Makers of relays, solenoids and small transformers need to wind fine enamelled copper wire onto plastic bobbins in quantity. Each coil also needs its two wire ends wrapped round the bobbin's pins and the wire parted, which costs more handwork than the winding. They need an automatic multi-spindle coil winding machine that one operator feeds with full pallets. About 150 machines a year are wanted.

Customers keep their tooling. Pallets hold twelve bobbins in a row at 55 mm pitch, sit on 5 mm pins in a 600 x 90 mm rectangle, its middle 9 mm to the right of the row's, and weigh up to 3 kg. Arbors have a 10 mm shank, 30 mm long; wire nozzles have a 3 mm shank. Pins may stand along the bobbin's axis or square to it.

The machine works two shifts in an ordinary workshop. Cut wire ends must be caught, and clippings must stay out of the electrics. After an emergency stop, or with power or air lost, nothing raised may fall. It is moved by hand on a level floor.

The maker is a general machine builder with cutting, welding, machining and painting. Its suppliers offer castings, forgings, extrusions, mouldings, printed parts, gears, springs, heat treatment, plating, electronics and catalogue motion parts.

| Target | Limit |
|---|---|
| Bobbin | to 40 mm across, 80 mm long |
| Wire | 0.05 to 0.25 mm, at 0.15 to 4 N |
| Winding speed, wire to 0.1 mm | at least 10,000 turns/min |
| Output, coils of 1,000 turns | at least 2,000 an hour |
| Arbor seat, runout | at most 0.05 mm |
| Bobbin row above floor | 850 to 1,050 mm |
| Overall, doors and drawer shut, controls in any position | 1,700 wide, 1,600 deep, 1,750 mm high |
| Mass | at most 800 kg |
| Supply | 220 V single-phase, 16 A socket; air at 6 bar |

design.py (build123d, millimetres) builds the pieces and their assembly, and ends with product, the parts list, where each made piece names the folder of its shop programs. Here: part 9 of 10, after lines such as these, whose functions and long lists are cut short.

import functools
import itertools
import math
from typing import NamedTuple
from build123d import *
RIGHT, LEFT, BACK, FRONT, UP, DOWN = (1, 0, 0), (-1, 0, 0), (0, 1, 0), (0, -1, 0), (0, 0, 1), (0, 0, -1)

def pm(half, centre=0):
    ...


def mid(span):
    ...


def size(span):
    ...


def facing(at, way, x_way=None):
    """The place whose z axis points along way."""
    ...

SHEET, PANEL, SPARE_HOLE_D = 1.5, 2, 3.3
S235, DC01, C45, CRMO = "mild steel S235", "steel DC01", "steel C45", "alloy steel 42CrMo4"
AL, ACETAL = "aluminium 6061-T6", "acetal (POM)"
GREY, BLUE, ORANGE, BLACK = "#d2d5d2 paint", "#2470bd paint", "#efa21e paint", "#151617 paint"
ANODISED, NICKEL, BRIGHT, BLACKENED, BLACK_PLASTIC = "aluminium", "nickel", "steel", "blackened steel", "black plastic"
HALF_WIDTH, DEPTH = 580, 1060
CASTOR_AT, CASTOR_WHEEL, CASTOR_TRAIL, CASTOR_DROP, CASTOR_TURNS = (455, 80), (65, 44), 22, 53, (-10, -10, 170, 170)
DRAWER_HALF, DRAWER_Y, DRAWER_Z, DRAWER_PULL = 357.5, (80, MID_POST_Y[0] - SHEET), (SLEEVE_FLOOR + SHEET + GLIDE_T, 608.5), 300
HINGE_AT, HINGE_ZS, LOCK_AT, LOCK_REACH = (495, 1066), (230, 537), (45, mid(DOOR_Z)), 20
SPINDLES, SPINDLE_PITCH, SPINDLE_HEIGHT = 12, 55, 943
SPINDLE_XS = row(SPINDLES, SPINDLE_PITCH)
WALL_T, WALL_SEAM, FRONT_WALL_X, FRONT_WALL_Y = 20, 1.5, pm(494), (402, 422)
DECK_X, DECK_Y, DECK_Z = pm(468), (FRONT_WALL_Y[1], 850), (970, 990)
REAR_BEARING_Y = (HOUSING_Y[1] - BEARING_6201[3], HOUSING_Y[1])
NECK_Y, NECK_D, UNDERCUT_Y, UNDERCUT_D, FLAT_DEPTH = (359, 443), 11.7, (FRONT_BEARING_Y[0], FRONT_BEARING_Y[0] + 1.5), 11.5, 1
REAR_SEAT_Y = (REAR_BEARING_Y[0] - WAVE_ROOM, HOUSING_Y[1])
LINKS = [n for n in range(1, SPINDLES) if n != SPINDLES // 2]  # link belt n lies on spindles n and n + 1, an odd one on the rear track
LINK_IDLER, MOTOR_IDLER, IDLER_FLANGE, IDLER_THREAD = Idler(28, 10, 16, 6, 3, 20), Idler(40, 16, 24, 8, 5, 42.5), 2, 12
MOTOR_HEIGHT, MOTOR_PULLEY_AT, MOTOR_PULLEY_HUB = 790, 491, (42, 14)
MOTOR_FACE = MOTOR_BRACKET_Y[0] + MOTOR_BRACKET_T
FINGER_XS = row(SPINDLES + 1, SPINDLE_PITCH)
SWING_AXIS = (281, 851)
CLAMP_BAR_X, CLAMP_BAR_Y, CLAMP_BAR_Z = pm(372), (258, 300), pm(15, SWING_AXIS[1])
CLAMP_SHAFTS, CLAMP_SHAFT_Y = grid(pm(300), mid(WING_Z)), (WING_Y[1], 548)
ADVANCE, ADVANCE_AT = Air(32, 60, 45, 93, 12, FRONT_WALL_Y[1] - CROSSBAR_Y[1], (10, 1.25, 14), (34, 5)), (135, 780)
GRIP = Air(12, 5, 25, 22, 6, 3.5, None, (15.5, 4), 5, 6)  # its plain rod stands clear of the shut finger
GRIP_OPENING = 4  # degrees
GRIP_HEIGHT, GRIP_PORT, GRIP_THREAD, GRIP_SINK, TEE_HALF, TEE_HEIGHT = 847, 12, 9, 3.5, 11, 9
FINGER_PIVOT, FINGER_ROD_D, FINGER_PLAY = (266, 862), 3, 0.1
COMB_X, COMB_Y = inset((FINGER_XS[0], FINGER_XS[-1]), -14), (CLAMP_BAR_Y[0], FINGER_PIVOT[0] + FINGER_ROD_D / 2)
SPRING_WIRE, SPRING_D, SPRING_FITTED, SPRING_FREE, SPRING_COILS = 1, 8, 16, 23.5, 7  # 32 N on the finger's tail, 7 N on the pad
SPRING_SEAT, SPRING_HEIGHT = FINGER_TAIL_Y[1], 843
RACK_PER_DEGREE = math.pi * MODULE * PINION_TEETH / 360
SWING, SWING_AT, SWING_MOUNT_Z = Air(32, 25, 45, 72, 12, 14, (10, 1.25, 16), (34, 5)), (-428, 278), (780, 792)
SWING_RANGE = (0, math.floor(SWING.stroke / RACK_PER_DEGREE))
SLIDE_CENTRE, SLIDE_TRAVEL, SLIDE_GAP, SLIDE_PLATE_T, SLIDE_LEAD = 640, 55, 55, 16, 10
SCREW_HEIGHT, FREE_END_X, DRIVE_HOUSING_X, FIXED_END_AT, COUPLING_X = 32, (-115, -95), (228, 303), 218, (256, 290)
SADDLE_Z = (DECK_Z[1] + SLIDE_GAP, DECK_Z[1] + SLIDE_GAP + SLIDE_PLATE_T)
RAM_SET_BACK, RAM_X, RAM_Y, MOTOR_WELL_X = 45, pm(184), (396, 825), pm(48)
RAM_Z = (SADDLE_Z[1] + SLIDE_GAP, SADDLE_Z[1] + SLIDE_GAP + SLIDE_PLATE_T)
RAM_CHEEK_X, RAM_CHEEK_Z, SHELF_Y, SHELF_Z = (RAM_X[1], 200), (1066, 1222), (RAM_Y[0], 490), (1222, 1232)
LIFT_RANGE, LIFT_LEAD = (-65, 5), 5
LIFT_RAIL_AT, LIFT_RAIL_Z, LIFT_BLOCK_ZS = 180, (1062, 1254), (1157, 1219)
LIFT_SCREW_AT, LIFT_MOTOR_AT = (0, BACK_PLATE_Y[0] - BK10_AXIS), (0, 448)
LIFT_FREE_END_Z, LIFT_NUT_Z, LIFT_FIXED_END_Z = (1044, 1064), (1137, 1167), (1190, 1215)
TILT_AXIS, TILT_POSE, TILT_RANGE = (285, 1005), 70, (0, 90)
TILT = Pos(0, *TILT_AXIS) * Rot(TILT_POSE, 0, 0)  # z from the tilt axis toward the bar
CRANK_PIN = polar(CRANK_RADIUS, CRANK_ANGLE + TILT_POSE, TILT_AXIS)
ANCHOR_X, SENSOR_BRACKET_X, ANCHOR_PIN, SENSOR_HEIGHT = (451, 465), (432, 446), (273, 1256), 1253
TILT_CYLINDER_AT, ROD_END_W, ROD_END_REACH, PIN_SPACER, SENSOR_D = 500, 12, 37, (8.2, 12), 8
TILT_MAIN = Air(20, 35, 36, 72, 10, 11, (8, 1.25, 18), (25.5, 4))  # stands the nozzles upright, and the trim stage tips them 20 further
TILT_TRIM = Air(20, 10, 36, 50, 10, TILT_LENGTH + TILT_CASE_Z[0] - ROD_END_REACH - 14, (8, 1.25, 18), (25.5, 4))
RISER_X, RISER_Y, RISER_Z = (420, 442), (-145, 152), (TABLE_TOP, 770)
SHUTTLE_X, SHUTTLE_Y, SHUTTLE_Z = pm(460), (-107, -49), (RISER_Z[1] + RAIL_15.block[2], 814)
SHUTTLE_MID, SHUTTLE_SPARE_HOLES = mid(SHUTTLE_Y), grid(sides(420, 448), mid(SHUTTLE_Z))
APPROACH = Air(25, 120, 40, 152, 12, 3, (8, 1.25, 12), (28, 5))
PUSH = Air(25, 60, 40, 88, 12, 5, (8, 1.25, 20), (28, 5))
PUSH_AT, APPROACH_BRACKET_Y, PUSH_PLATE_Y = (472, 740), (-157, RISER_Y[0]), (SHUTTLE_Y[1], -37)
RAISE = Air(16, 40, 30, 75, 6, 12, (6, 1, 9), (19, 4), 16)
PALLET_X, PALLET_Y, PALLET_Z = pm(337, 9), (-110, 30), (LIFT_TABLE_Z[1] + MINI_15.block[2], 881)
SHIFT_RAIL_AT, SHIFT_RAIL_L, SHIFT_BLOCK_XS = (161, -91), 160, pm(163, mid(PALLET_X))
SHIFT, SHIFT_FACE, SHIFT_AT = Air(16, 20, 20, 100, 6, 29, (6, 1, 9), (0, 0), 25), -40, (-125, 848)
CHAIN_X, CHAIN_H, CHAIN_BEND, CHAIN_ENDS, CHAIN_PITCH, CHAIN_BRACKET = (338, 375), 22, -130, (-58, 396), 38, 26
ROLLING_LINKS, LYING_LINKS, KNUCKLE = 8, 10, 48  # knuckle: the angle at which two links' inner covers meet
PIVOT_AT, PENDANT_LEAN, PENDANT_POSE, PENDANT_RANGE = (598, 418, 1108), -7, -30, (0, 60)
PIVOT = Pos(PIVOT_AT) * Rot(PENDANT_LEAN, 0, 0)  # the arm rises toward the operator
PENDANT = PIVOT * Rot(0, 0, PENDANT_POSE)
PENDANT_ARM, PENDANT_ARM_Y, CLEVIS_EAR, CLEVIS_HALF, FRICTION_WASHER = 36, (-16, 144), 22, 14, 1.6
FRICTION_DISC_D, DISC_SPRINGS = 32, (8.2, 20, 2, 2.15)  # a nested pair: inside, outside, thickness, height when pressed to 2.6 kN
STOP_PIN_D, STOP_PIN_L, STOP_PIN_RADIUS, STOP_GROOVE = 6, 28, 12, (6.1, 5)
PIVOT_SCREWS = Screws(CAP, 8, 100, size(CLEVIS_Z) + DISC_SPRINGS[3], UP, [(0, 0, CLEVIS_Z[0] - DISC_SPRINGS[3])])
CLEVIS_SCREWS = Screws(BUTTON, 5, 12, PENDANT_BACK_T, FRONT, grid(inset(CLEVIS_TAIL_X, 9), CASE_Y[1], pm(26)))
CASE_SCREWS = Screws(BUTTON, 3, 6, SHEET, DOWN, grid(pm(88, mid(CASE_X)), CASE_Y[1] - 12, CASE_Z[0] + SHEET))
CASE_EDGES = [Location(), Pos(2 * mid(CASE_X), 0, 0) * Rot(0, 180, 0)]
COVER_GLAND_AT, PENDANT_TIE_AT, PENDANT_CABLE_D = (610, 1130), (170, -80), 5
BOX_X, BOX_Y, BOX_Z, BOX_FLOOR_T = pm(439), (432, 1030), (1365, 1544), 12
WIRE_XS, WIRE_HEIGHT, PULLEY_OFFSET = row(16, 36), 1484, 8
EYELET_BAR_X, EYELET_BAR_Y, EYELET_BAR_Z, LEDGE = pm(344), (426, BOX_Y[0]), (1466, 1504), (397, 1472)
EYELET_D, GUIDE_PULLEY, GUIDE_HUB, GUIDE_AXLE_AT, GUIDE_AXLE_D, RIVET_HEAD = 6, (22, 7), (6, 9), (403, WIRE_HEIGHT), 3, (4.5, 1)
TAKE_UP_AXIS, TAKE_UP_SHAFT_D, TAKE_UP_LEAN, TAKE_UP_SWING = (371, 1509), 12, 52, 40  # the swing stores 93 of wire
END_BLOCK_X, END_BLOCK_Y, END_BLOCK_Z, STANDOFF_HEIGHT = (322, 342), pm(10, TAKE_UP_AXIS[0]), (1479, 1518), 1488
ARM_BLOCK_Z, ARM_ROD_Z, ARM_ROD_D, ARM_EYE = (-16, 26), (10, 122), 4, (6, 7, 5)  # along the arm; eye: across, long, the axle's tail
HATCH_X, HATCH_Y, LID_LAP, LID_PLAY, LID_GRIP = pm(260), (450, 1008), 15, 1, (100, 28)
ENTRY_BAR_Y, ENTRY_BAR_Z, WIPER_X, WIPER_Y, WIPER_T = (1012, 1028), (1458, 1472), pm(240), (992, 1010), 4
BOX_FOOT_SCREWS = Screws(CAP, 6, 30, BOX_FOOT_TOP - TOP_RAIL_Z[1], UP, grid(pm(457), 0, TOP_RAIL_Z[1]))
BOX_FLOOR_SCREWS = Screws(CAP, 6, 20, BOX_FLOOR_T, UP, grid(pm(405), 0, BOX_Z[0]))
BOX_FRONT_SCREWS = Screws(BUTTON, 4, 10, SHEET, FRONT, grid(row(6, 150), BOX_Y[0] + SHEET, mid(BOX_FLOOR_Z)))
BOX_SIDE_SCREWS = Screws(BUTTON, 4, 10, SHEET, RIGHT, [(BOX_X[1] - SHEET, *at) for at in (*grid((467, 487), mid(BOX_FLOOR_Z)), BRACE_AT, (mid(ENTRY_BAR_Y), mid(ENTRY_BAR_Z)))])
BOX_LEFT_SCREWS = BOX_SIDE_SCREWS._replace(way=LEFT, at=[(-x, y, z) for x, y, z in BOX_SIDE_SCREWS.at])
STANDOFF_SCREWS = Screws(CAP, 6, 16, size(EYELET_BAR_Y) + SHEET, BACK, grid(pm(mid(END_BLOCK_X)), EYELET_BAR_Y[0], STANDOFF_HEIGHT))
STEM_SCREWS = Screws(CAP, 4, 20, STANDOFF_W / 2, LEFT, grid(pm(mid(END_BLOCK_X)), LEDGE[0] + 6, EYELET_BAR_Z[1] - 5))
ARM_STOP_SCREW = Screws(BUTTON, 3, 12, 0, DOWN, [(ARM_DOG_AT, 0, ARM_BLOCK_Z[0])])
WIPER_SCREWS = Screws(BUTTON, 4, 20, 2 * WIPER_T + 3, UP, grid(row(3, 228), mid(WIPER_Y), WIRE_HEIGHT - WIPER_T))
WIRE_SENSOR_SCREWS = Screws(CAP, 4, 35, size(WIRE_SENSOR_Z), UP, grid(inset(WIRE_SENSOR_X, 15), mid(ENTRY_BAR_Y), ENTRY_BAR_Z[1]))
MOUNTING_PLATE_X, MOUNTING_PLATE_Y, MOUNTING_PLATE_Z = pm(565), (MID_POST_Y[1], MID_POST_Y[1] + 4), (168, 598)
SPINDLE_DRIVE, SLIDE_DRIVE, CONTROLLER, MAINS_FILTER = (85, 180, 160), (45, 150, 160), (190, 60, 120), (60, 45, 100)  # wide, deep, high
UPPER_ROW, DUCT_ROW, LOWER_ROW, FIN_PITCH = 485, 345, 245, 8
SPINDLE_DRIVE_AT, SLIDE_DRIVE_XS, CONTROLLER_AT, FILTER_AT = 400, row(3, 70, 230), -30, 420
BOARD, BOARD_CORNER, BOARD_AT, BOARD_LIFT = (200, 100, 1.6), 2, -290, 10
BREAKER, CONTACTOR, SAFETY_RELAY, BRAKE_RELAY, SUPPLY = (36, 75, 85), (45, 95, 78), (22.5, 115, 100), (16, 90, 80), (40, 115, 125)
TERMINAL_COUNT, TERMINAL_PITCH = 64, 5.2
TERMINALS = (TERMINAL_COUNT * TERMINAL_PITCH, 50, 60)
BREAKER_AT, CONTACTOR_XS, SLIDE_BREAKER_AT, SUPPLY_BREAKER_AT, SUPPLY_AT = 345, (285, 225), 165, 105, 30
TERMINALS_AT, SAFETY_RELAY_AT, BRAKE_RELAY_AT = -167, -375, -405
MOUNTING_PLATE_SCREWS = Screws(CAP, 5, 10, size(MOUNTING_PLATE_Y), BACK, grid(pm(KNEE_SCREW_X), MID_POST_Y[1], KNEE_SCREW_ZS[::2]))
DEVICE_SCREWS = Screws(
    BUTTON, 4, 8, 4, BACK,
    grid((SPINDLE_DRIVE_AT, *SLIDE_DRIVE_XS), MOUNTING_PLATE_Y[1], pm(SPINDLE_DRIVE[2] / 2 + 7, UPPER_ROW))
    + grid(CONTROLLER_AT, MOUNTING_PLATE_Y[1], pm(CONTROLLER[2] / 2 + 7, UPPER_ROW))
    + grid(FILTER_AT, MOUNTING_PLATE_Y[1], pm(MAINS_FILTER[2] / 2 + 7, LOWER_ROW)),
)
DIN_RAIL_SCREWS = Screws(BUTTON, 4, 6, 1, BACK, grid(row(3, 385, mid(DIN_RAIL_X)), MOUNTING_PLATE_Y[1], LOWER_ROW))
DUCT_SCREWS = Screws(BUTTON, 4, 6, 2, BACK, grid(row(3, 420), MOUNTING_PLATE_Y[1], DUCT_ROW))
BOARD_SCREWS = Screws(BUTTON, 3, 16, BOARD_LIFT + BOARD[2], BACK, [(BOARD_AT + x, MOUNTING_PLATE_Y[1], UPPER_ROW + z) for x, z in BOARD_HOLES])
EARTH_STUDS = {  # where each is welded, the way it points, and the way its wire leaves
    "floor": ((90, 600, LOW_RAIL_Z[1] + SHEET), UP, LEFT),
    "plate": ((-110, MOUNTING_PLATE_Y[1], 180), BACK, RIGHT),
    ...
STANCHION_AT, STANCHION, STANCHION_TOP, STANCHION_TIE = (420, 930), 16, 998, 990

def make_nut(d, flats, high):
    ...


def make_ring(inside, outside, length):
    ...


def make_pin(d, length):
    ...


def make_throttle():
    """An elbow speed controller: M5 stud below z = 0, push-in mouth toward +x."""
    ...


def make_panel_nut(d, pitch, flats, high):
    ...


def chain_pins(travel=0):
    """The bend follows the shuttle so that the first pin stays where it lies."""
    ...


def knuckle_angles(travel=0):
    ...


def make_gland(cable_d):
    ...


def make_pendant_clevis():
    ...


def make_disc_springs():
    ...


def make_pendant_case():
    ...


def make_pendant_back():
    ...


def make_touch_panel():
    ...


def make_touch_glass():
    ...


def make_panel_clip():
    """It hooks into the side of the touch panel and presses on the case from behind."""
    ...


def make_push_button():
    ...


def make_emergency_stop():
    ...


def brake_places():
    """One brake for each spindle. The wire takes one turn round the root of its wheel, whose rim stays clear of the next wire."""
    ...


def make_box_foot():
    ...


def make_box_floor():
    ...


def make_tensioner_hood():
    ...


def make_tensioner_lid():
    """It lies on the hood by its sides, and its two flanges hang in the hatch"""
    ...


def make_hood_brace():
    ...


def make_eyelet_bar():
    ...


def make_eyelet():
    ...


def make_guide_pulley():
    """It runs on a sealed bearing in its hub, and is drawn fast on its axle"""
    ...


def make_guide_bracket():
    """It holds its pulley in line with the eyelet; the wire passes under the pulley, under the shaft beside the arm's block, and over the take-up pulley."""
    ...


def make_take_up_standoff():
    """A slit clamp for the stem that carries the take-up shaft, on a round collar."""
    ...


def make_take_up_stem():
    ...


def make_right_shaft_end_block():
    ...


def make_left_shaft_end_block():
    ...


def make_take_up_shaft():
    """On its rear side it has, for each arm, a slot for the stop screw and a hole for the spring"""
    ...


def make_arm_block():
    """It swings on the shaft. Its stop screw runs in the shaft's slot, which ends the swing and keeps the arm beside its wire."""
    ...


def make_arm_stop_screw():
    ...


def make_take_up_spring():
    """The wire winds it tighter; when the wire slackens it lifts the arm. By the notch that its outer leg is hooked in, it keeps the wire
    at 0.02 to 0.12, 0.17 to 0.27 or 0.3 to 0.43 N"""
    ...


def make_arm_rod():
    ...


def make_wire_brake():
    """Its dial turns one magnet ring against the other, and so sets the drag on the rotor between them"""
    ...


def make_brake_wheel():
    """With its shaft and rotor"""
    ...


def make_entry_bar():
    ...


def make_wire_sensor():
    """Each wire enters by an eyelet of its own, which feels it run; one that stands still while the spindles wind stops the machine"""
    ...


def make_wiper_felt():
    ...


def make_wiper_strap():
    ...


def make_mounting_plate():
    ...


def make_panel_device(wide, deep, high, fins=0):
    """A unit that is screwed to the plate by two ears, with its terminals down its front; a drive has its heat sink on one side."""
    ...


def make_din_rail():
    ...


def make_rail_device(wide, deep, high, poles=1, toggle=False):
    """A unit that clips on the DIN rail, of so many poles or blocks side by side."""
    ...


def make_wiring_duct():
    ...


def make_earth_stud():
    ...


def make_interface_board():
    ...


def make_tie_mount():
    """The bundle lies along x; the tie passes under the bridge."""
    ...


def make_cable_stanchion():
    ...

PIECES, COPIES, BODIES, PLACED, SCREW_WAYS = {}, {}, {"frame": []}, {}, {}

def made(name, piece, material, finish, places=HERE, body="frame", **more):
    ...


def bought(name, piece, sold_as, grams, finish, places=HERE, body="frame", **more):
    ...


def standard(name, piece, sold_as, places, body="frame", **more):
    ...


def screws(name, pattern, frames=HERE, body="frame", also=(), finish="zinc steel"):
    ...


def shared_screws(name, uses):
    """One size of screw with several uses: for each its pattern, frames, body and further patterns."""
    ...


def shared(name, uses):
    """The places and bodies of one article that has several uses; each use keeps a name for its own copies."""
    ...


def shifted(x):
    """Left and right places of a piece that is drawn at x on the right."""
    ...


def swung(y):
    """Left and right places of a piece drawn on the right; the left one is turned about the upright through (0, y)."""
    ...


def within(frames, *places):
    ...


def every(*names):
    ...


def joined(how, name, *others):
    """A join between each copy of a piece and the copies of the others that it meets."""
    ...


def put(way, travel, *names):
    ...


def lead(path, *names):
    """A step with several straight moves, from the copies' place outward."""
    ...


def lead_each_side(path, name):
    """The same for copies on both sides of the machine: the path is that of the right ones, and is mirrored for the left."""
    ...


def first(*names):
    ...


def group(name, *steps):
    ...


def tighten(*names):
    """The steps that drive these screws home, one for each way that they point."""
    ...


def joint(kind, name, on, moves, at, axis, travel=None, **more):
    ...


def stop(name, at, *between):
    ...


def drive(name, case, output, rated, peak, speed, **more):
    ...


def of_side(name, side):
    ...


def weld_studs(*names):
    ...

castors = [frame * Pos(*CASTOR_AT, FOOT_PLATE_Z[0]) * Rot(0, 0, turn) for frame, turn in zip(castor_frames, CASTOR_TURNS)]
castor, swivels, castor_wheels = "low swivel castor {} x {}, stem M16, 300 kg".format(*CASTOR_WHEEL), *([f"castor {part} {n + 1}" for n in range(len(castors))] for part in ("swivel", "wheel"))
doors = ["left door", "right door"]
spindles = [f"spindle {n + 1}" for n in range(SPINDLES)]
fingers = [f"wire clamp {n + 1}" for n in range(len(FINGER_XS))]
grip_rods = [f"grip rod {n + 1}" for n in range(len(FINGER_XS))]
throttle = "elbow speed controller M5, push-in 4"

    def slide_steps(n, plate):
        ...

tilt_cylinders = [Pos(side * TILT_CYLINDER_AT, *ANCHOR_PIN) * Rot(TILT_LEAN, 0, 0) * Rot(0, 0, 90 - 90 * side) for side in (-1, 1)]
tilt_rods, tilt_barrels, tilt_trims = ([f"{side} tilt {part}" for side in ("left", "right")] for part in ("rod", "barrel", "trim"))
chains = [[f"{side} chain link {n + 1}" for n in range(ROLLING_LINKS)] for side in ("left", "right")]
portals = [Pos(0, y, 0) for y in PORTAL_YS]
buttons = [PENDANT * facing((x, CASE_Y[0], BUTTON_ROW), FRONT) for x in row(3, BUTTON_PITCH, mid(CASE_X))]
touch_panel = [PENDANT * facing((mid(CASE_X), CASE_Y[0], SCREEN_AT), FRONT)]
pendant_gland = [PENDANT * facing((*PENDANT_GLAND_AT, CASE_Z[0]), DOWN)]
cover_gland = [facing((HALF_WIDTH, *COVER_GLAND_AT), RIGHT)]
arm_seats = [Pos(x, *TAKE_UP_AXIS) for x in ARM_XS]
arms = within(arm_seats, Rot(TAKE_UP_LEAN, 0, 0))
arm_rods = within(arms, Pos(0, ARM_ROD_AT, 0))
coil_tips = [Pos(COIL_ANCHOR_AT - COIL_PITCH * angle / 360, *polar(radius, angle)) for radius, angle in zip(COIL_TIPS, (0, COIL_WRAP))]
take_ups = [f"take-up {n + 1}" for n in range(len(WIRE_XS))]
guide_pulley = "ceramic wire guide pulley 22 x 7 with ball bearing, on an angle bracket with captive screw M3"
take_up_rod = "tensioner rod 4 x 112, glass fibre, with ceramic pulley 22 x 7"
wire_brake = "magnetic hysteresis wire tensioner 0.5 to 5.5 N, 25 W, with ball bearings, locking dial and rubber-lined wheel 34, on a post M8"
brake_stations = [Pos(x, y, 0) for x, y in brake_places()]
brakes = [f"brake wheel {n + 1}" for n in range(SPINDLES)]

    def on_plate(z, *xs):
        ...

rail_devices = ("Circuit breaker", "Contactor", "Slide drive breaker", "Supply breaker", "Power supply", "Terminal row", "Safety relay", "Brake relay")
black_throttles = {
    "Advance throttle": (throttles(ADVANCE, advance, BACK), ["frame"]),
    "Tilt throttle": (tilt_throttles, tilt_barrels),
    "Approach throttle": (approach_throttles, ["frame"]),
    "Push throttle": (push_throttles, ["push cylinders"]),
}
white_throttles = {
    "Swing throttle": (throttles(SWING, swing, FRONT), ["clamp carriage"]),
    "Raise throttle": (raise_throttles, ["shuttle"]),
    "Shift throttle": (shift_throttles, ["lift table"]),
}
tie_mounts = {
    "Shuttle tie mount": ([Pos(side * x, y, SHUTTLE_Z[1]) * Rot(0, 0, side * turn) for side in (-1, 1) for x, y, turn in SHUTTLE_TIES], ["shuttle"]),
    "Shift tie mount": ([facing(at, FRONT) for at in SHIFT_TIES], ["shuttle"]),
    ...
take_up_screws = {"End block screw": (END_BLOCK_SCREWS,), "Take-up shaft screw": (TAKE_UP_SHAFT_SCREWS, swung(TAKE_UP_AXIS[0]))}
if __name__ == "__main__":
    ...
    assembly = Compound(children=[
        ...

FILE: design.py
        *bought("Pendant stop pin", make_pin(STOP_PIN_D, STOP_PIN_L), f"hardened dowel pin {STOP_PIN_D} m6 x {STOP_PIN_L}, ISO 8734", 6, BRIGHT, [PENDANT * Pos(STOP_PIN_RADIUS, 0, PENDANT_ARM / 2 + FRICTION_WASHER + CLEVIS_EAR - STOP_PIN_L)], "pendant"),  # Pendant stop pin
        *made("Pendant clevis", make_pendant_clevis(), AL, BLACK, [PENDANT], "pendant"),  # Pendant clevis
        *bought("Friction disc", make_ring(8.4, FRICTION_DISC_D, FRICTION_WASHER), "friction lining disc 32 x 8.4 x 1.6", 2, BLACK_PLASTIC, [PENDANT * facing((0, 0, -PENDANT_ARM / 2), DOWN)], "pendant"),  # Friction disc
        *bought("Friction washer", make_ring(8.4, 16, FRICTION_WASHER), "friction lining disc 16 x 8.4 x 1.6", 0.5, BLACK_PLASTIC, [PENDANT * Pos(0, 0, PENDANT_ARM / 2)], "pendant"),  # Friction washer
        *bought("Pivot disc springs", make_disc_springs(), "nested pair of disc springs 20 x 8.2 x 1, DIN 2093, free height 2.55", 4, BLACKENED, [PENDANT * Pos(PIVOT_SCREWS.at[0])], "pendant", material="spring steel"),  # Pivot disc springs
        *screws("Pivot screw", PIVOT_SCREWS, [PENDANT], "pendant"),  # Pivot screw
        *standard("Pivot nut", make_nut(8, 13, 9.2), "ISO7040 M8", [PENDANT * facing(PIVOT_SCREWS.at[0], DOWN)], "pendant"),  # Pivot nut
        *made("Pendant back", make_pendant_back(), DC01, GREY, [PENDANT], "pendant"),  # Pendant back
        *screws("Clevis screw", CLEVIS_SCREWS, [PENDANT], "pendant"),  # Clevis screw
        *made("Pendant case", make_pendant_case(), DC01, GREY, [PENDANT], "pendant"),  # Pendant case
        *screws("Case screw", CASE_SCREWS, within([PENDANT], *CASE_EDGES), "pendant"),  # Case screw
        *bought("Touch panel", make_touch_panel(), "touch screen 7 inch, 24 V 7 W", 700, "#55585e plastic", touch_panel, "pendant"),  # Touch panel
        *bought("Touch glass", make_touch_glass(), "touch screen 7 inch, 24 V 7 W", 60, "#c3cad6 plastic", touch_panel, "pendant"),  # Touch glass
        *bought("Panel clip", make_panel_clip(), "panel mounting clip with pressure screw", 8, BLACK_PLASTIC, within(touch_panel, *swung(0)), "pendant"),  # Panel clip
        *bought("Start button", make_push_button(), "lit push button 16, green, 24 V", 12, "#58d6b8 plastic", buttons[:1], "pendant"),  # Start button
        *bought("Reset button", make_push_button(), "lit push button 16, yellow, 24 V", 12, "#efd873 plastic", buttons[1:2], "pendant"),  # Reset button
        *bought("Button nut", make_panel_nut(16, 1, 19, 4), "panel nut M16x1", 2, BLACK_PLASTIC, within(buttons[:2], Pos(0, 0, -SHEET - 4)), "pendant"),  # Button nut
        *bought("Emergency stop", make_emergency_stop(), "emergency stop button 22, two break contacts, 24 V", 45, "#b51f2a plastic", buttons[2:], "pendant"),  # Emergency stop
        *bought("Emergency stop nut", make_panel_nut(22, 1.5, 27, 4), "plastic panel nut M22x1.5", 3, BLACK_PLASTIC, within(buttons[2:], Pos(0, 0, -SHEET - 4)), "pendant"),  # Emergency stop nut
        *standard("Pendant gland", make_gland(PENDANT_CABLE_D), "GLAND M16", pendant_gland + cover_gland, ["pendant", "frame"], finish="#d8d8d4 plastic"),  # Pendant gland
        *made("Box foot", make_box_foot(), S235, NICKEL, within(portals, *swung(0))),  # Box foot
        *screws("Box foot screw", BOX_FOOT_SCREWS, portals),  # Box foot screw
        *made("Box floor", make_box_floor(), AL, ANODISED),  # Box floor
        *screws("Box floor screw", BOX_FLOOR_SCREWS, portals),  # Box floor screw
        *bought("Wire brake", make_wire_brake(), wire_brake, 780, ANODISED, brake_stations),  # Wire brake
        *bought("Brake wheel", make_brake_wheel(), wire_brake, 76, BLACK_PLASTIC, brake_stations, brakes),  # Brake wheel
        *made("Tensioner hood", make_tensioner_hood(), DC01, GREY),  # Tensioner hood
        *made("Tensioner lid", make_tensioner_lid(), DC01, GREY, body="tensioner lid"),  # Tensioner lid
        *made("Hood brace", make_hood_brace(), AL, ANODISED),  # Hood brace
        *screws("Tensioner hood screw", BOX_FRONT_SCREWS, also=[BOX_SIDE_SCREWS, BOX_LEFT_SCREWS]),  # Tensioner hood screw
        *made("Entry bar", make_entry_bar(), AL, ANODISED),  # Entry bar
        *bought("Wire sensor", make_wire_sensor(), "wire break sensor bar, twelve motion-sensing ceramic eyelets at pitch 36, 24 V, one stop output", 260, "grey plastic"),  # Wire sensor
        *screws("Wire sensor screw", WIRE_SENSOR_SCREWS),  # Wire sensor screw
        *made("Wiper felt", make_wiper_felt(), "felt", "white felt", [Pos(0, mid(WIPER_Y), z) for z in (WIRE_HEIGHT - WIPER_T, WIRE_HEIGHT)]),  # Wiper felt
        *made("Wiper strap", make_wiper_strap(), S235, NICKEL, [Pos(0, mid(WIPER_Y), WIRE_HEIGHT + WIPER_T)]),  # Wiper strap
        *screws("Wiper screw", WIPER_SCREWS),  # Wiper screw
        *made("Eyelet bar", make_eyelet_bar(), AL, ANODISED),  # Eyelet bar
        *bought("Exit eyelet", make_eyelet(), "flanged ceramic eyelet 6 x 2.5", 1, "#c58a9c plastic", [facing((x, EYELET_BAR_Y[0], WIRE_HEIGHT), FRONT) for x in WIRE_XS]),  # Exit eyelet
        *bought("Guide bracket", make_guide_bracket(), guide_pulley, 5, NICKEL, [Pos(x - WIRE_XS[0], 0, 0) for x in WIRE_XS]),  # Guide bracket
        *bought("Guide pulley", make_guide_pulley(), guide_pulley, 6, "#eab8b2 plastic", [Pos(x, *GUIDE_AXLE_AT) for x in WIRE_XS]),  # Guide pulley
        *made("Take-up standoff", make_take_up_standoff(), S235, NICKEL, shifted(mid(END_BLOCK_X))),  # Take-up standoff
        *screws("Standoff screw", STANDOFF_SCREWS),  # Standoff screw
        *made("Take-up stem", make_take_up_stem(), C45, NICKEL, shifted(mid(END_BLOCK_X))),  # Take-up stem
        *screws("Stem clamp screw", STEM_SCREWS),  # Stem clamp screw
        *made("Left shaft end block", make_left_shaft_end_block(), S235, NICKEL),  # Left shaft end block
        *made("Right shaft end block", make_right_shaft_end_block(), S235, NICKEL),  # Right shaft end block
        *shared_screws("Take-up screw", take_up_screws),  # Take-up screw
        *made("Take-up shaft", make_take_up_shaft(), C45, "chrome"),  # Take-up shaft
        *made("Arm block", make_arm_block(), AL, "#4a4c4a anodised aluminium", arms, take_ups),  # Arm block
        *bought("Arm stop screw", make_arm_stop_screw(), "button head screw M3 x 12 with dog point 2 x 2.5, 10.9", 0.7, BLACKENED, within(arms, facing(ARM_STOP_SCREW.at[0], DOWN)), take_ups),  # Arm stop screw
        *made("Take-up spring", make_take_up_spring(), "spring steel", BLACKENED, arm_seats, flexible=True),  # Take-up spring
        *bought("Take-up rod", make_arm_rod(), take_up_rod, 3, BLACK_PLASTIC, within(arm_rods, Pos(0, 0, ARM_ROD_Z[0])), take_ups, material="pultruded GRP"),  # Take-up rod
        *bought("Take-up pulley", make_guide_pulley(), take_up_rod, 6, "#eab8b2 plastic", within(arm_rods, Pos(PULLEY_OFFSET, 0, ARM_ROD_Z[1])), take_ups),  # Take-up pulley
        *made("Mounting plate", make_mounting_plate(), "galvanised steel DX51D", "zinc steel"),  # Mounting plate
        *screws("Mounting plate screw", MOUNTING_PLATE_SCREWS),  # Mounting plate screw
        *bought("Spindle servo drive", make_panel_device(*SPINDLE_DRIVE, fins=18), "servo drive 220 V 1500 W", 1900, BLACK_PLASTIC, on_plate(UPPER_ROW, SPINDLE_DRIVE_AT)),  # Spindle servo drive
        *bought("Slide servo drive", make_panel_device(*SLIDE_DRIVE, fins=12), "servo drive 220 V 400 W", 900, BLACK_PLASTIC, on_plate(UPPER_ROW, *SLIDE_DRIVE_XS)),  # Slide servo drive
        *bought("Motion controller", make_panel_device(*CONTROLLER), "four-axis motion controller 24 V 10 W", 800, "grey plastic", on_plate(UPPER_ROW, CONTROLLER_AT)),  # Motion controller
        *bought("Mains filter", make_panel_device(*MAINS_FILTER), "mains filter 250 V 20 A", 450, NICKEL, on_plate(LOWER_ROW, FILTER_AT)),  # Mains filter
        *screws("Device screw", DEVICE_SCREWS),  # Device screw
        *bought("DIN rail", make_din_rail(), "DIN rail 35 x 7.5 x 800", 265, "zinc steel"),  # DIN rail
        *screws("Rail and duct screw", DIN_RAIL_SCREWS, also=[DUCT_SCREWS]),  # Rail and duct screw
        *bought("Circuit breaker", make_rail_device(*BREAKER, poles=2, toggle=True), "circuit breaker, 2 poles, C16, rail clip", 240, "white plastic", on_plate(LOWER_ROW, BREAKER_AT)),  # Circuit breaker
        *bought("Slide drive breaker", make_rail_device(*BREAKER, poles=2, toggle=True), "circuit breaker, 2 poles, C10, rail clip", 240, "white plastic", on_plate(LOWER_ROW, SLIDE_BREAKER_AT)),  # Slide drive breaker
        *bought("Supply breaker", make_rail_device(*BREAKER, poles=2, toggle=True), "circuit breaker, 2 poles, C4, rail clip", 240, "white plastic", on_plate(LOWER_ROW, SUPPLY_BREAKER_AT)),  # Supply breaker
        *bought("Contactor", make_rail_device(*CONTACTOR, poles=4), "contactor 18 A with mirror contact, coil 24 V, rail clip", 480, "grey plastic", on_plate(LOWER_ROW, *CONTACTOR_XS)),  # Contactor
        *bought("Brake relay", make_rail_device(*BRAKE_RELAY, poles=2), "relay 24 V, 8 A, with suppressors for coil and load, rail clip", 70, "grey plastic", on_plate(LOWER_ROW, BRAKE_RELAY_AT)),  # Brake relay
        *bought("Safety relay", make_rail_device(*SAFETY_RELAY, poles=4), "safety relay 24 V, two channels, two instant contacts and two delayed 0.5 s, rail clip", 190, "#d9b81c plastic", on_plate(LOWER_ROW, SAFETY_RELAY_AT)),  # Safety relay
        *bought("Power supply", make_rail_device(*SUPPLY, poles=4), "power supply 220 V to 24 V 5 A, rail clip", 600, ANODISED, on_plate(LOWER_ROW, SUPPLY_AT)),  # Power supply
        *bought("Terminal row", make_rail_device(*TERMINALS, poles=TERMINAL_COUNT), f"{TERMINAL_COUNT} terminal blocks 4 mm2 with bridges, earth blocks and 24 V fuse plugs, rail clip", 580, "grey plastic", on_plate(LOWER_ROW, TERMINALS_AT)),  # Terminal row
        *bought("Wiring duct", make_wiring_duct(), "slotted wiring duct 40 x 60 x 900", 330, "grey plastic"),  # Wiring duct
        *made("Interface board", make_interface_board(), "FR4", "green plastic", [facing((BOARD_AT, MOUNTING_PLATE_Y[1] + BOARD_LIFT, UPPER_ROW), BACK)]),  # Interface board

        *bought("Board spacer", make_ring(3.2, 6, BOARD_LIFT), "nylon spacer 3.2 x 6 x 10", 1, "white plastic", [facing(at, BACK) for at in BOARD_SCREWS.at]),  # Board spacer
        *screws("Board screw", BOARD_SCREWS),  # Board screw
        *bought("Earth stud", make_earth_stud(), "flanged earth weld stud M6 x 14 with toothed lock washer and nut", 9, "zinc steel", [facing(*place) for place in EARTH_STUDS.values()], [name if name in doors else "frame" for name in EARTH_STUDS]),  # Earth stud
        *bought("Black throttle", make_throttle(), throttle, 8, BLACK_PLASTIC, *shared("Black throttle", black_throttles)),  # Black throttle
        *bought("White throttle", make_throttle(), throttle, 8, "white plastic", *shared("White throttle", white_throttles)),  # White throttle
        *bought("Tie mount", make_tie_mount(), "adhesive cable tie mount 20", 1, "white plastic", *shared("Tie mount", tie_mounts)),  # Tie mount
        *made("Cable stanchion", make_cable_stanchion(), S235, GREY, shifted(STANCHION_AT[0])),  # Cable stanchion
    ])

    product = {
        "name": "Twelve-spindle automatic coil winding machine",
        "yearly": 150,
        "pieces": PIECES,
        "bodies": BODIES,
        "joins": [
            # MIG fillets on the frame, spot welds on hangers, TIG on hinges
            *joined("weld", "Corner post", "Cross rail", "Front side rail", "Rear side rail", "Foot plate"),
            *joined("weld", "Middle post", "Cross rail", "Front side rail", "Rear side rail"),
            *joined("weld", "Bearer", "Front side rail", "Drawer bearer"),
            *joined("weld", "Cross rail", "Drawer bearer", "Frame tab", "Cabinet floor", "Table"),
            *joined("weld", "Table", "Front side rail", "Rear side rail", "Bearer"),
            *joined("weld", "Door frame", "Corner post", "Cross rail"),
            *joined("weld", "Panel hanger", "Left side panel", "Right side panel"),
            *joined("weld", "Hinge frame leaf", "Corner post"),
            *joined("weld", "Hinge door leaf", "Left door", "Right door"),
            *joined("glue", "Door seal", "Left door", "Right door"),
            *joined("glue", "Drawer glide", "Drawer"),
            *joined("press", "Spindle block", "Bearing housing"),
            *joined("press", "Spindle", "Front bearing inner", "Rear bearing inner", "Spindle pulley"),
            *joined("press", "Spindle block dowel", "Upper wall"),
            *joined("press", "Anvil jaw", "Anvil post"),
            *joined("glue", "Jaw pad", "Anvil jaw"),
            *joined("press", "Hose pin", "Left clamp cheek"),
            *joined("press", "Swing bearing inner", "Clamp trunnion"),
            *joined("clamp", "Coupling", "Slide ball screw", "Slide motor shaft"),
            *joined("glue", "Slide buffer", "Slide free support", "Buffer block"),
            *joined("glue", "Lift buffer", "Lift fixed support", "Lift free support"),
            *joined("weld", "Pulley shroud", "Lift hood"),  # TIG tacks
            *joined("press", "Tilt bearing outer", "Left side plate", "Right side plate"),
            *joined("press", "Cross pin", "Pinion", "Clamp trunnion", "Bar arm", "Tilt crank", "Tilt trunnion"),
            *joined("glue", "Post buffer", "Loader ball bush"),
            *joined("clamp", "Post clamp", "Guide post"),
            *joined("weld", "Portal post", "Portal foot", "Portal beam", "Pendant pad"),
            *joined("weld", "Upper screen guide", "Roof"),  # spot welds
            *joined("clamp", "Panel clip", "Touch panel"),
            *joined("glue", "Touch glass", "Touch panel"),
            *joined("glue", "Pleated screen", "Screen end"),
            *joined("press", "Pendant stop pin", "Pendant clevis"),
            *joined("glue", "Exit eyelet", "Eyelet bar"),
            *joined("clamp", "Take-up standoff", "Take-up stem"),
            *joined("glue", "Take-up rod", "Arm block"),
            *joined("press", "Take-up pulley", "Take-up rod"),
            *joined("press", "Guide pulley", "Guide bracket"),
            *joined("clamp", "DIN rail", *rail_devices),
            *joined("glue", "Shuttle beam", "Shuttle tie mount", "Shift tie mount"),
            *joined("glue", "Table tie mount", "Table"),
            *joined("glue", "Head tie mount", "Head beam"),
            *joined("glue", "Cheek tie mount", "Left clamp cheek"),
            *joined("weld", "Cable stanchion", "Table"),
            *joined("weld", "Earth stud", "Cabinet floor", "Corner post", "Left door", "Right door", "Table", "Service panel", "Mounting plate"),  # stud welds, masked from the paint
        ],
        "joints": [
            *[joint("hinge", name, "frame", name, place.position, UP) for name, place in zip(swivels, castors)],
            *[
                joint("hinge", name, fork, name, (place * Pos(0, -CASTOR_TRAIL, -CASTOR_DROP)).position, place.x_axis.direction)
                for name, fork, place in zip(castor_wheels, swivels, castors)
            ],
            joint("slide", "drawer", "frame", "drawer", (0, mid(DRAWER_Y), mid(DRAWER_Z)), FRONT, (0, DRAWER_PULL), comes_out=True),
            joint("hinge", "left door", "frame", "left door", (-HINGE_AT[0], HINGE_AT[1], mid(HINGE_ZS)), UP, (0, 110), holds_by="hand", after={"left lock": 90}),
            joint("hinge", "right door", "frame", "right door", (*HINGE_AT, mid(HINGE_ZS)), DOWN, (0, 110), holds_by="hand", after={"right lock": 90}),
            joint("hinge", "left lock", "left door", "left lock", (-LOCK_AT[0], DEPTH, LOCK_AT[1]), FRONT, holds_by=["Lock housing-1", "Lock spindle-1"]),
            joint("hinge", "right lock", "right door", "right lock", (LOCK_AT[0], DEPTH, LOCK_AT[1]), BACK, holds_by=["Lock housing-2", "Lock spindle-2"]),
            *[joint("hinge", name, "frame", name, (x, mid(NECK_Y), SPINDLE_HEIGHT), BACK) for name, x in zip(spindles, SPINDLE_XS)],
            joint("hinge", "spindle motor", "frame", "spindle motor", (0, MOTOR_FACE, MOTOR_HEIGHT), BACK),
            joint("slide", "clamp advance", "frame", "clamp carriage", (0, FRONT_WALL_Y[1], CLAMP_SHAFTS[0][1]), FRONT, (0, ADVANCE.stroke)),
            joint("hinge", "clamp swing", "clamp carriage", "clamp bar", (0, *SWING_AXIS), RIGHT, SWING_RANGE),
            joint("slide", "rack", "clamp carriage", "rack", (*SWING_AT, SWING_MOUNT_Z[0]), UP, (0, SWING.stroke)),
            *[joint("slide", name, "clamp bar", name, (x, CLAMP_BAR_Y[0], GRIP_HEIGHT), BACK, (0, GRIP.stroke)) for name, x in zip(grip_rods, FINGER_XS)],
            *[joint("hinge", name, "clamp bar", name, (x, *FINGER_PIVOT), RIGHT, (0, GRIP_OPENING)) for name, x in zip(fingers, FINGER_XS)],
            joint("slide", "head sideways", "frame", "saddle", (0, SLIDE_CENTRE, SADDLE_Z[0]), RIGHT, pm(SLIDE_TRAVEL)),
            joint("hinge", "sideways screw", "frame", "sideways screw", (FIXED_END_AT, SLIDE_CENTRE, DECK_Z[1] + SCREW_HEIGHT), LEFT),
            joint("slide", "head traverse", "saddle", "ram", (0, SLIDE_CENTRE, RAM_Z[0]), BACK, pm(SLIDE_TRAVEL, -RAM_SET_BACK)),
            joint("hinge", "traverse screw", "saddle", "traverse screw", (0, SLIDE_CENTRE + FIXED_END_AT, SADDLE_Z[1] + SCREW_HEIGHT), FRONT),
            joint("slide", "head lift", "ram", "head", (*LIFT_SCREW_AT, mid(LIFT_BLOCK_ZS)), UP, LIFT_RANGE),
            joint("hinge", "lift screw", "ram", "lift screw", (*LIFT_SCREW_AT, mid(LIFT_FIXED_END_Z)), DOWN),
            joint("hinge", "lift motor", "ram", "lift motor", (*LIFT_MOTOR_AT, SHELF_Z[0]), DOWN),
            joint("hinge", "nozzle tilt", "head", "nozzle bar", (0, *TILT_AXIS), LEFT, TILT_RANGE),
            *[joint("hinge", rod, "head", rod, (x, *ANCHOR_PIN), RIGHT, (-5, 2)) for rod, x in zip(tilt_rods, pm(TILT_CYLINDER_AT))],
            *[joint("slide", barrel, rod, barrel, place.position, place.z_axis.direction, (0, TILT_MAIN.stroke)) for rod, barrel, place in zip(tilt_rods, tilt_barrels, tilt_cylinders)],
            *[
                joint("slide", trim, barrel, trim, place.position, place.z_axis.direction, (0, TILT_TRIM.stroke), after={"nozzle tilt": mid(TILT_RANGE)})
                for barrel, trim, place in zip(tilt_barrels, tilt_trims, tilt_cylinders)
            ],
            joint("slide", "loader approach", "frame", "push cylinders", (0, RISER_Y[0], PUSH_AT[1]), BACK, (0, APPROACH.stroke)),
            joint("slide", "loader push", "push cylinders", "shuttle", (0, SHUTTLE_MID, PUSH_AT[1]), BACK, (0, PUSH.stroke)),
            joint("slide", "loader lift", "shuttle", "lift table", (0, SHUTTLE_MID, SHUTTLE_Z[1]), UP, (0, RAISE.stroke)),
            joint("slide", "loader shift", "lift table", "pallet", (0, SHIFT_RAIL_AT[1], PALLET_Z[0]), RIGHT, (0, SHIFT.stroke)),
            *[
                joint("hinge", link, on, link, (x, *pin), LEFT, (-angle, KNUCKLE - angle), limp=True)
                for x, chain in zip(pm(mid(CHAIN_X)), chains)
                for link, on, pin, angle in zip(chain, ["frame", *chain], chain_pins(), knuckle_angles())
            ],
            joint("hinge", "pendant", "frame", "pendant", PIVOT_AT, PIVOT.z_axis.direction, PENDANT_RANGE, holds_by=["Friction disc-1", "Pendant arm-1"]),
            *[
                joint("hinge", name, "frame", name, (*at, WIRE_HEIGHT), UP, holds_by=[f"Wire brake-{n}", f"Brake wheel-{n}"])
                for n, (name, at) in enumerate(zip(brakes, brake_places()), 1)
            ],
            joint("slide", "tensioner lid", "frame", "tensioner lid", (0, mid(HATCH_Y), BOX_Z[1]), UP, (0, 100), loose=True),
            *[joint("hinge", name, "frame", name, arm.position, RIGHT, (0, TAKE_UP_SWING)) for name, arm in zip(take_ups, arms)],
        ],
        "stops": [
            stop("drawer", 0, "Drawer-1", "Knee panel-1"),
            stop("tensioner lid", 0, "Tensioner lid-1", "Tensioner hood-1"),
            *[stop("clamp advance", at, "Advance rod-1", "Advance cylinder-1") for at in (0, ADVANCE.stroke)],
            *[stop(name, 0, f"Clamp finger-{n}", f"Jaw pad-{n}") for n, name in enumerate(fingers, 1)],
            *[stop(name, at, f"Grip rod-{n}", f"Grip cylinder-{n}") for n, name in enumerate(grip_rods, 1) for at in (0, GRIP.stroke)],
            stop("head sideways", -SLIDE_TRAVEL, "Slide ball nut-1", "Slide buffer-1"),
            stop("head sideways", SLIDE_TRAVEL, "Slide ball nut-1", "Slide buffer-2"),
            stop("head traverse", -SLIDE_TRAVEL - RAM_SET_BACK, "Slide ball nut-2", "Slide buffer-3"),
            stop("head traverse", SLIDE_TRAVEL - RAM_SET_BACK, "Slide ball nut-2", "Slide buffer-4"),
            stop("head lift", LIFT_RANGE[0], "Lift ball nut-1", "Lift buffer-2"),
            stop("head lift", LIFT_RANGE[1], "Lift ball nut-1", "Lift buffer-1"),
            *[stop(name, at, f"Tilt trim rod-{n}", f"Tilt cylinder-{n}") for n, name in enumerate(tilt_trims, 1) for at in (0, TILT_TRIM.stroke)],
            *[
                stop(name, at, f"{unit} rod-1", f"{unit} cylinder-1")
                for name, unit, air in (("loader approach", "Approach", APPROACH), ("loader push", "Push", PUSH), ("loader lift", "Raise", RAISE))
                for at in (0, air.stroke)
            ],
            stop("loader shift", 0, "Right shift stop-1", "Lift table-1"),
            stop("loader shift", SHIFT.stroke, "Left shift stop-1", "Lift table-1"),
            *[stop("pendant", at, "Pendant stop pin-1", "Pendant arm-1") for at in PENDANT_RANGE],
            *[stop(name, at, screw, "Take-up shaft-1") for name, screw in zip(take_ups, COPIES["Arm stop screw"]) for at in (0, TAKE_UP_SWING)],
        ],
        "loops": [
            *[{"between": [trim, "nozzle bar"], "at": [x, *CRANK_PIN], "axis": RIGHT} for trim, x in zip(tilt_trims, pm(TILT_CYLINDER_AT))],
            *[{"between": [chain[-1], "shuttle"], "at": [x, *chain_pins()[-1]], "axis": RIGHT} for chain, x in zip(chains, pm(mid(CHAIN_X)))],
        ],
        "couples": [
            {"follows": "spindle motor", "drive": "spindle 6", "between": ["Motor pulley-1", "Spindle pulley-6"], "belt": "Motor belt-1"},
            {"follows": "spindle 7", "drive": "spindle 6", "between": ["Spindle pulley-7", "Spindle pulley-6"], "belt": "Motor belt-1"},
            *[
                {"follows": f"spindle {outer}", "drive": f"spindle {inner}", "between": [f"Spindle pulley-{outer}", f"Spindle pulley-{inner}"], "belt": f"Link belt-{LINKS.index(min(inner, outer)) + 1}"}
                for inner, outer in [(n, n - 1) for n in range(6, 1, -1)] + [(n, n + 1) for n in range(7, SPINDLES)]
            ],
            {"follows": "rack", "drive": "clamp swing", "ratio": RACK_PER_DEGREE, "between": ["Rack-1", "Pinion-1"]},
            {"follows": "sideways screw", "drive": "head sideways", "ratio": 360 / SLIDE_LEAD, "between": ["Slide ball screw-1", "Slide ball nut-1"], "unit": True},
            {"follows": "traverse screw", "drive": "head traverse", "ratio": 360 / SLIDE_LEAD, "between": ["Slide ball screw-2", "Slide ball nut-2"], "unit": True},
            {"follows": "lift screw", "drive": "head lift", "ratio": 360 / LIFT_LEAD, "between": ["Lift ball screw-1", "Lift ball nut-1"], "unit": True},
            {"follows": "lift motor", "drive": "lift screw", "between": ["Lift motor pulley-1", "Lift screw pulley-1"], "belt": "Lift belt-1"},
        ],
        "followers": [{"joint": name, "between": [f"Clamp finger-{n}", f"Grip rod-{n}"], "toward": -1} for n, name in enumerate(fingers, 1)],
        "springs": [
            *[
                {"copy": spring, "from": ["frame", [x, REAR_SEAT_Y[0], SPINDLE_HEIGHT]], "to": ["frame", [x, REAR_BEARING_Y[0], SPINDLE_HEIGHT]]}
                for spring, x in zip(COPIES["Wave spring"], SPINDLE_XS)
            ],
            *[
                {"copy": spring, "from": [finger, [x, SPRING_SEAT, SPRING_HEIGHT]], "to": ["clamp bar", [x, SPRING_SEAT + SPRING_FITTED, SPRING_HEIGHT]]}
                for spring, finger, x in zip(COPIES["Finger spring"], fingers, FINGER_XS)
            ],
            *[
                {"copy": spring, "from": ["frame", list((seat * coil_tips[0]).position)], "to": [arm, list((seat * coil_tips[1]).position)]}
                for spring, arm, seat in zip(COPIES["Take-up spring"], take_ups, arm_seats)
            ],
        ],
        "slings": [
            *[[screen, "frame", "saddle"] for screen in COPIES["Pleated screen"]],
        ],
        "drives": [
            drive("spindle 6", "Spindle motor case-1", "Spindle motor shaft-1", 1.5, 4.5, 72000),
            drive("clamp advance", "Advance cylinder-1", "Advance rod-1", 410, 480, 200),
            drive("clamp swing", "Swing cylinder-1", "Swing rod-1", 5, 6, 180),
            *[drive(name, f"Grip cylinder-{n}", f"Grip rod-{n}", 53, 60, 50) for n, name in enumerate(grip_rods, 1)],
            drive("head sideways", "Slide motor case-1", "Slide motor shaft-1", 700, 2100, 200),
            drive("head traverse", "Slide motor case-2", "Slide motor shaft-2", 700, 2100, 200),
            drive("head lift", "Lift motor case-1", "Lift motor shaft-1", 1400, 2800, 200, brake=True),
            drive("nozzle tilt", "Tilt cylinder-1", "Tilt main rod-1", 5.5, 7, 180),
            *[drive(name, f"Tilt cylinder-{n}", f"Tilt trim rod-{n}", 140, 185, 100) for n, name in enumerate(tilt_trims, 1)],
            drive("loader approach", "Approach cylinder-1", "Approach rod-1", 450, 580, 300),
            drive("loader push", "Push cylinder-1", "Push rod-1", 450, 580, 150),
            drive("loader lift", "Raise cylinder-1", "Raise rod-1", 200, 240, 150),
            drive("loader shift", "Shift cylinder-1", "Shift rod-1", 100, 120, 150),
        ],
        "order": [
            # Frame
            first("Corner post-1"),
            put(BACK, 100, "Front side rail-1", "Front side rail-3"),
            put(BACK, 100, "Middle post-1"),
            put(BACK, 100, "Rear side rail-1", "Rear side rail-3"),
            put(BACK, 100, "Corner post-4"),
            put(RIGHT, 100, "Cross rail", "Bearer"),
            put(RIGHT, 1100, "Cabinet floor"),
            put(RIGHT, 100, "Corner post-2", "Middle post-2", "Corner post-3"),
            put(RIGHT, 100, "Front side rail-2", "Front side rail-4", "Rear side rail-2", "Rear side rail-4"),
            *weld_studs("floor", "left post", "right post"),
            put(UP, 100, "Drawer bearer"),
            put(DOWN, 50, "Foot plate"),
            put(FRONT, 60, "Frame tab"),
            put(BACK, 60, "Door frame"),
            put(UP, 100, "Table"),
            put(UP, 20, "Cable stanchion"),
            put(UP, 20, "Spindle grommet", "Power grommet", "Signal grommet"),
            put(BACK, 80, "Left door", "Right door"),
            put(BACK, 60, "Hinge frame leaf", "Hinge door leaf"),
            *weld_studs(*doors, "table"),
            {"put": every("Door seal"), "in_place": "wound"},  # after welding and coating, the strip is run from its roll round each open door
            put(DOWN, 30, "Castor stem", "Castor fork", "Castor wheel"),
            *[step for n in range(1, 5) for step in (group(f"foot {n}", first(f"Levelling foot-{n}"), put(UP, 90, f"Foot nut-{n}")), put(DOWN, 50, f"@foot {n}"))],
            # Headstock and spindles
            put(UP, 50, "Side wall", "Headstock rib"),
            *lead_each_side([(0, 0, -80), (450, 0, 0)], "Wall foot screw"),
            put(FRONT, 50, "Lower wall"),
            put(FRONT, 50, "Upper wall"),
            *tighten("Front wall screw"),
            put(FRONT, 15, "Spindle block dowel"),
            lead([(0, IDLER_THREAD + 2, 0), (0, 0, 120)], "Front link idler", "Rear link idler"),
            group(
                "spindle row",
                first("Spindle block"),
                put(BACK, 40, "Bearing housing"),
                put(FRONT, 20, "Front bearing outer", "Front bearing inner"),
                put(FRONT, 20, "Spindle cap"),
                *tighten("Spindle cap screw"),
                put(FRONT, 170, "Spindle"),
                put(BACK, 160, "Bearing spacer"),
                put(BACK, 60, "Wave spring"),
                put(BACK, 55, "Rear bearing outer", "Rear bearing inner"),
                put(BACK, 50, "Spindle pulley"),
                put(BACK, 12, "Spindle lock nut"),
                put(FRONT, 30, "Nose nut"),
            ),
            put(FRONT, 150, "@spindle row"),
            put(FRONT, 40, "Tailstock bush"),
            *tighten("Tailstock bush screw", "Spindle block screw"),
            {"put": [belt for belt, n in zip(COPIES["Link belt"], LINKS) if n % 2 == 0], "in_place": "wound"},
            group(
                "spindle drive",
                first("Spindle motor bracket"),
                put(BACK, 150, "Spindle motor case", "Spindle motor shaft"),
                *tighten("Spindle motor screw"),
                put(FRONT, 50, "Motor pulley"),
                *tighten("Motor pulley set screw"),
                put(FRONT, 100, "Motor belt guard"),
                *tighten("Motor guard screw"),
            ),
            lead([(0, 120, 0), (0, 0, 400)], "@spindle drive"),
            *tighten("Motor bracket screw"),
            put(BACK, 60, "Motor belt idler"),
            {"put": every("Motor belt"), "in_place": "wound"},
            {"put": [belt for belt, n in zip(COPIES["Link belt"], LINKS) if n % 2], "in_place": "wound"},
            # Wire clamps
            put(FRONT, 90, "Clamp ball bush"),
            put(BACK, 110, "Advance cylinder", "Advance rod"),
            *tighten("Clamp bush screw", "Advance cylinder screw"),
            put(UP, 10, "Advance throttle"),
            put(FRONT, 170, "Clamp shaft"),
            group(
                "clamp unit",
                first("Clamp bar"),
                put(BACK, 40, "Clamp trunnion"),
                put(DOWN, 20, "Post plate spacer"),
                put(DOWN, 20, "Post plate"),
                *tighten("Trunnion screw", "Post plate screw"),
                group("anvils", first("Anvil post"), put(UP, 20, "Anvil jaw"), put(FRONT, 10, "Jaw pad")),
                put(UP, 70, "@anvils"),
                put(FRONT, 40, "Finger spring"),
                group("fingers", first("Finger rod"), put(RIGHT, size(COMB_X), "Clamp finger"), put(FRONT, 20, "Finger comb")),
                put(FRONT, 40, "@fingers"),
                put(FRONT, 30, "Grip cylinder", "Grip rod"),
                *tighten("Grip cylinder screw", "Anvil set screw"),
                put(UP, 20, "Grip elbow", "Grip tee"),
                group("left cheek", first("Left clamp cheek"), put(RIGHT, 15, "Hose pin")),
                put(LEFT, 60, "@left cheek"),
                put(RIGHT, 20, "Cross rod"),
                put(RIGHT, 60, "Right clamp cheek"),
                group(
                    "clamp carriage",
                    first("Carriage upright-1"),
                    put(RIGHT, 20, "Upper crossbar", "Lower crossbar"),
                    put(RIGHT, 20, "Carriage upright-2"),
                    *lead_each_side([(20, 0, 0)], "Carriage wing"),
                    *tighten("Crossbar screw", "Upright screw"),
                ),
                put(BACK, 80, "@clamp carriage"),
                *tighten("Clamp cheek screw", "Cross rod set screw"),
                put(LEFT, 40, "Swing bearing outer-1", "Swing bearing inner-1"),
                put(RIGHT, 40, "Swing bearing outer-2", "Swing bearing inner-2"),
                put(LEFT, 40, "Bearing cap-1"),
                put(RIGHT, 40, "Bearing cap-2"),
                *tighten("Bearing cap screw"),
                group(
                    "swing drive",
                    first("Swing mount"),
                    put(DOWN, 40, "Swing cylinder", "Swing rod"),
                    *tighten("Swing cylinder screw"),
                    put(LEFT, 10, "Swing throttle"),
                    put(UP, 20, "Swing rod nut"),
                    group("rack", first("Rack link"), put(UP, 10, "Rack"), *tighten("Rack screw")),
                    put(UP, 20, "@rack"),
                ),
                put(LEFT, 60, "@swing drive"),
                put(BACK, 40, "Rack guide"),
                put(LEFT, 40, "Pinion"),
                put(UP, 30, "Cross pin-1"),
                *tighten("Swing mount screw", "Rack guide screw"),
            ),
            put(FRONT, 150, "@clamp unit"),
            *tighten("Clamp shaft screw"),
            # Slides
            put(UP, 50, "Deck"),
            *tighten("Deck screw"),
            lead([(0, 0, -2), (0, 650, 0)], "Left belt guard", "Middle belt guard", "Right belt guard"),
            *tighten("Row guard screw"),
            put(UP, 30, "Lower screen guide"),
            *tighten("Lower guide screw"),
            *slide_steps(0, "Saddle"),
            put(UP, 30, "Left screen post", "Right screen post"),
            *tighten("Screen post screw"),
            *slide_steps(1, "Ram"),
            put(UP, 220, "Ram cheek"),
            *tighten("Ram cheek screw"),
            put(FRONT, 30, "Lift back plate"),
            *tighten("Back plate screw"),
            put(FRONT, 30, "Lift rail", "Lift stop"),
            *tighten("Lift rail screw", "Lift stop screw"),
            put(UP, 150, "Lift block"),
            put(FRONT, 30, "Head carriage"),
            *tighten("Lift block screw"),
            group(
                "lift screw",
                first("Lift ball screw", "Lift ball nut"),
                put(DOWN, 130, "Lift nut housing"),
                *tighten("Lift nut screw"),
                put(DOWN, 40, "Lift buffer-2"),
                put(DOWN, 30, "Lift free support"),
                group("lift bearing", first("Lift fixed support"), put(DOWN, 10, "Lift buffer-1")),
                put(UP, 80, "@lift bearing"),
                put(UP, 50, "Lift lock nut"),
                put(RIGHT, 10, "Lift screw key"),
                put(UP, 30, "Lift screw pulley"),
                *tighten("Lift pulley set screw"),
            ),
            put(FRONT, 60, "@lift screw"),
            *tighten("Lift support screw"),
            group(
                "lift drive",
                first("Motor shelf"),
                put(DOWN, 40, "Lift motor case", "Lift motor shaft"),
                *tighten("Lift motor screw"),
                put(UP, 30, "Lift motor pulley"),
                *tighten("Lift motor set screw"),
            ),
            put(UP, 200, "@lift drive"),
            *tighten("Shelf screw"),
            {"put": every("Lift belt"), "in_place": "wound"},
            # Nozzle head
            put(FRONT, 40, "Head beam"),
            *tighten("Beam screw", "Beam nut screw"),
            put(UP, 80, "Hose post", "Hose guide"),
            *tighten("Hose post screw"),
            group("lift hood", first("Lift hood"), put(DOWN, 150, "Pulley shroud")),
            put(UP, 160, "@lift hood"),
            *tighten("Lift hood screw"),
            put(FRONT, 90, "Fascia"),
            put(FRONT, 20, "Fascia screw"),
            group(
                "nozzle bar",
                first("Nozzle bar"),
                *[
                    put(way, 60, *[name.format(n) for name in names])
                    for n, way, plate in ((1, LEFT, "Left side plate"), (2, RIGHT, "Right side plate"))
                    for names in (["Bar arm-{}"], ["Tilt trunnion-{}"], [plate], ["Tilt bearing outer-{}", "Tilt bearing inner-{}"], ["Crank shim-{}"], ["Tilt crank-{}"])
                ],
                *tighten("Bar screw"),
                put(TILT.y_axis.direction, 30, "Cross pin-2", "Cross pin-3"),
                put(TILT.z_axis.direction, 30, "Cross pin-4", "Cross pin-5"),
            ),
            put(FRONT, 120, "@nozzle bar"),
            put(LEFT, 20, "Rub block-1"),
            put(RIGHT, 20, "Rub block-2"),
            *tighten("Side plate screw", "Rub block screw"),
            put(UP, 20, "Cylinder anchor", "Sensor bracket"),
            *tighten("Anchor screw", "Sensor set screw"),
            *[
                step
                for n, way, along in ((1, LEFT, tilt_cylinders[0].z_axis.direction), (2, RIGHT, tilt_cylinders[1].z_axis.direction))
                for step in (
                    group(
                        f"tilt cylinder {n}",
                        first(f"Tilt cylinder-{n}", f"Tilt main rod-{n}", f"Tilt trim rod-{n}"),
                        put(along, 25, f"Rod end nut-{n}"),
                        put(along, 25, f"Rod end-{n}", f"Rod end ball-{n}"),
                        put(-along, 25, f"Rod end nut-{n + 2}"),
                        put(-along, 25, f"Rod end-{n + 2}", f"Rod end ball-{n + 2}"),
                        put(way, 10, *COPIES["Tilt throttle"][4 * n - 4 : 4 * n]),
                    ),
                    put(way, 30, f"Anchor spacer-{n}", f"Crank spacer-{n}"),
                    put(way, 50, f"@tilt cylinder {n}"),
                )
            ],
            *tighten("Anchor pin screw", "Crank pin screw"),
            # Loader
            put(FRONT, 600, "Energy chain"),
            *[{"put": copies, "in_place": "opened"} for copies in (COPIES["Chain link"][::2], COPIES["Chain link"][1::2], COPIES["Chain bracket"])],  # the eyes spring over the pins
            *tighten("Chain foot screw"),
            put(UP, 30, "Riser foot"),
            *tighten("Riser foot screw"),
            put(UP, 30, "Riser"),
            *tighten("Riser screw"),
            put(UP, 30, "Loader rail"),
            *tighten("Loader rail screw"),
            put(FRONT, 120, "Loader block"),
            put(UP, 30, "Stop block"),
            *tighten("Stop block screw"),
            put(FRONT, 120, "Loader stop screw-1", "Loader stop screw-2", "Shock absorber-1", "Shock absorber-2"),
            put(BACK, 35, "Loader stop screw-3", "Loader stop screw-4", "Shock absorber-3", "Shock absorber-4"),
            put(FRONT, 20, "Loader stop nut-1", "Loader stop nut-2", "Rail stop"),
            put(FRONT, 20, "Approach bracket"),
            put(BACK, 20, "Loader stop nut-3", "Loader stop nut-4"),
            *tighten("Rail stop screw", "Approach bracket screw"),
            put(FRONT, 40, "Approach cylinder", "Approach rod"),
            *tighten("Approach cylinder screw"),
            put(DOWN, 10, "Approach throttle"),
            put(BACK, 20, "Approach rod nut"),  # it is jammed against the adapter with the rod drawn out
            *[
                step
                for n, side in ((1, -1), (2, 1))
                for step in (
                    group(f"push unit {n}", first(f"Push cylinder-{n}", f"Push rod-{n}"), put(FRONT, 20, f"Push adapter-{n}"), put(FRONT, 30, *of_side("Push adapter screw", side))),
                    put(BACK, 20, f"@push unit {n}"),
                )
            ],
            put(UP, 10, "Push throttle"),
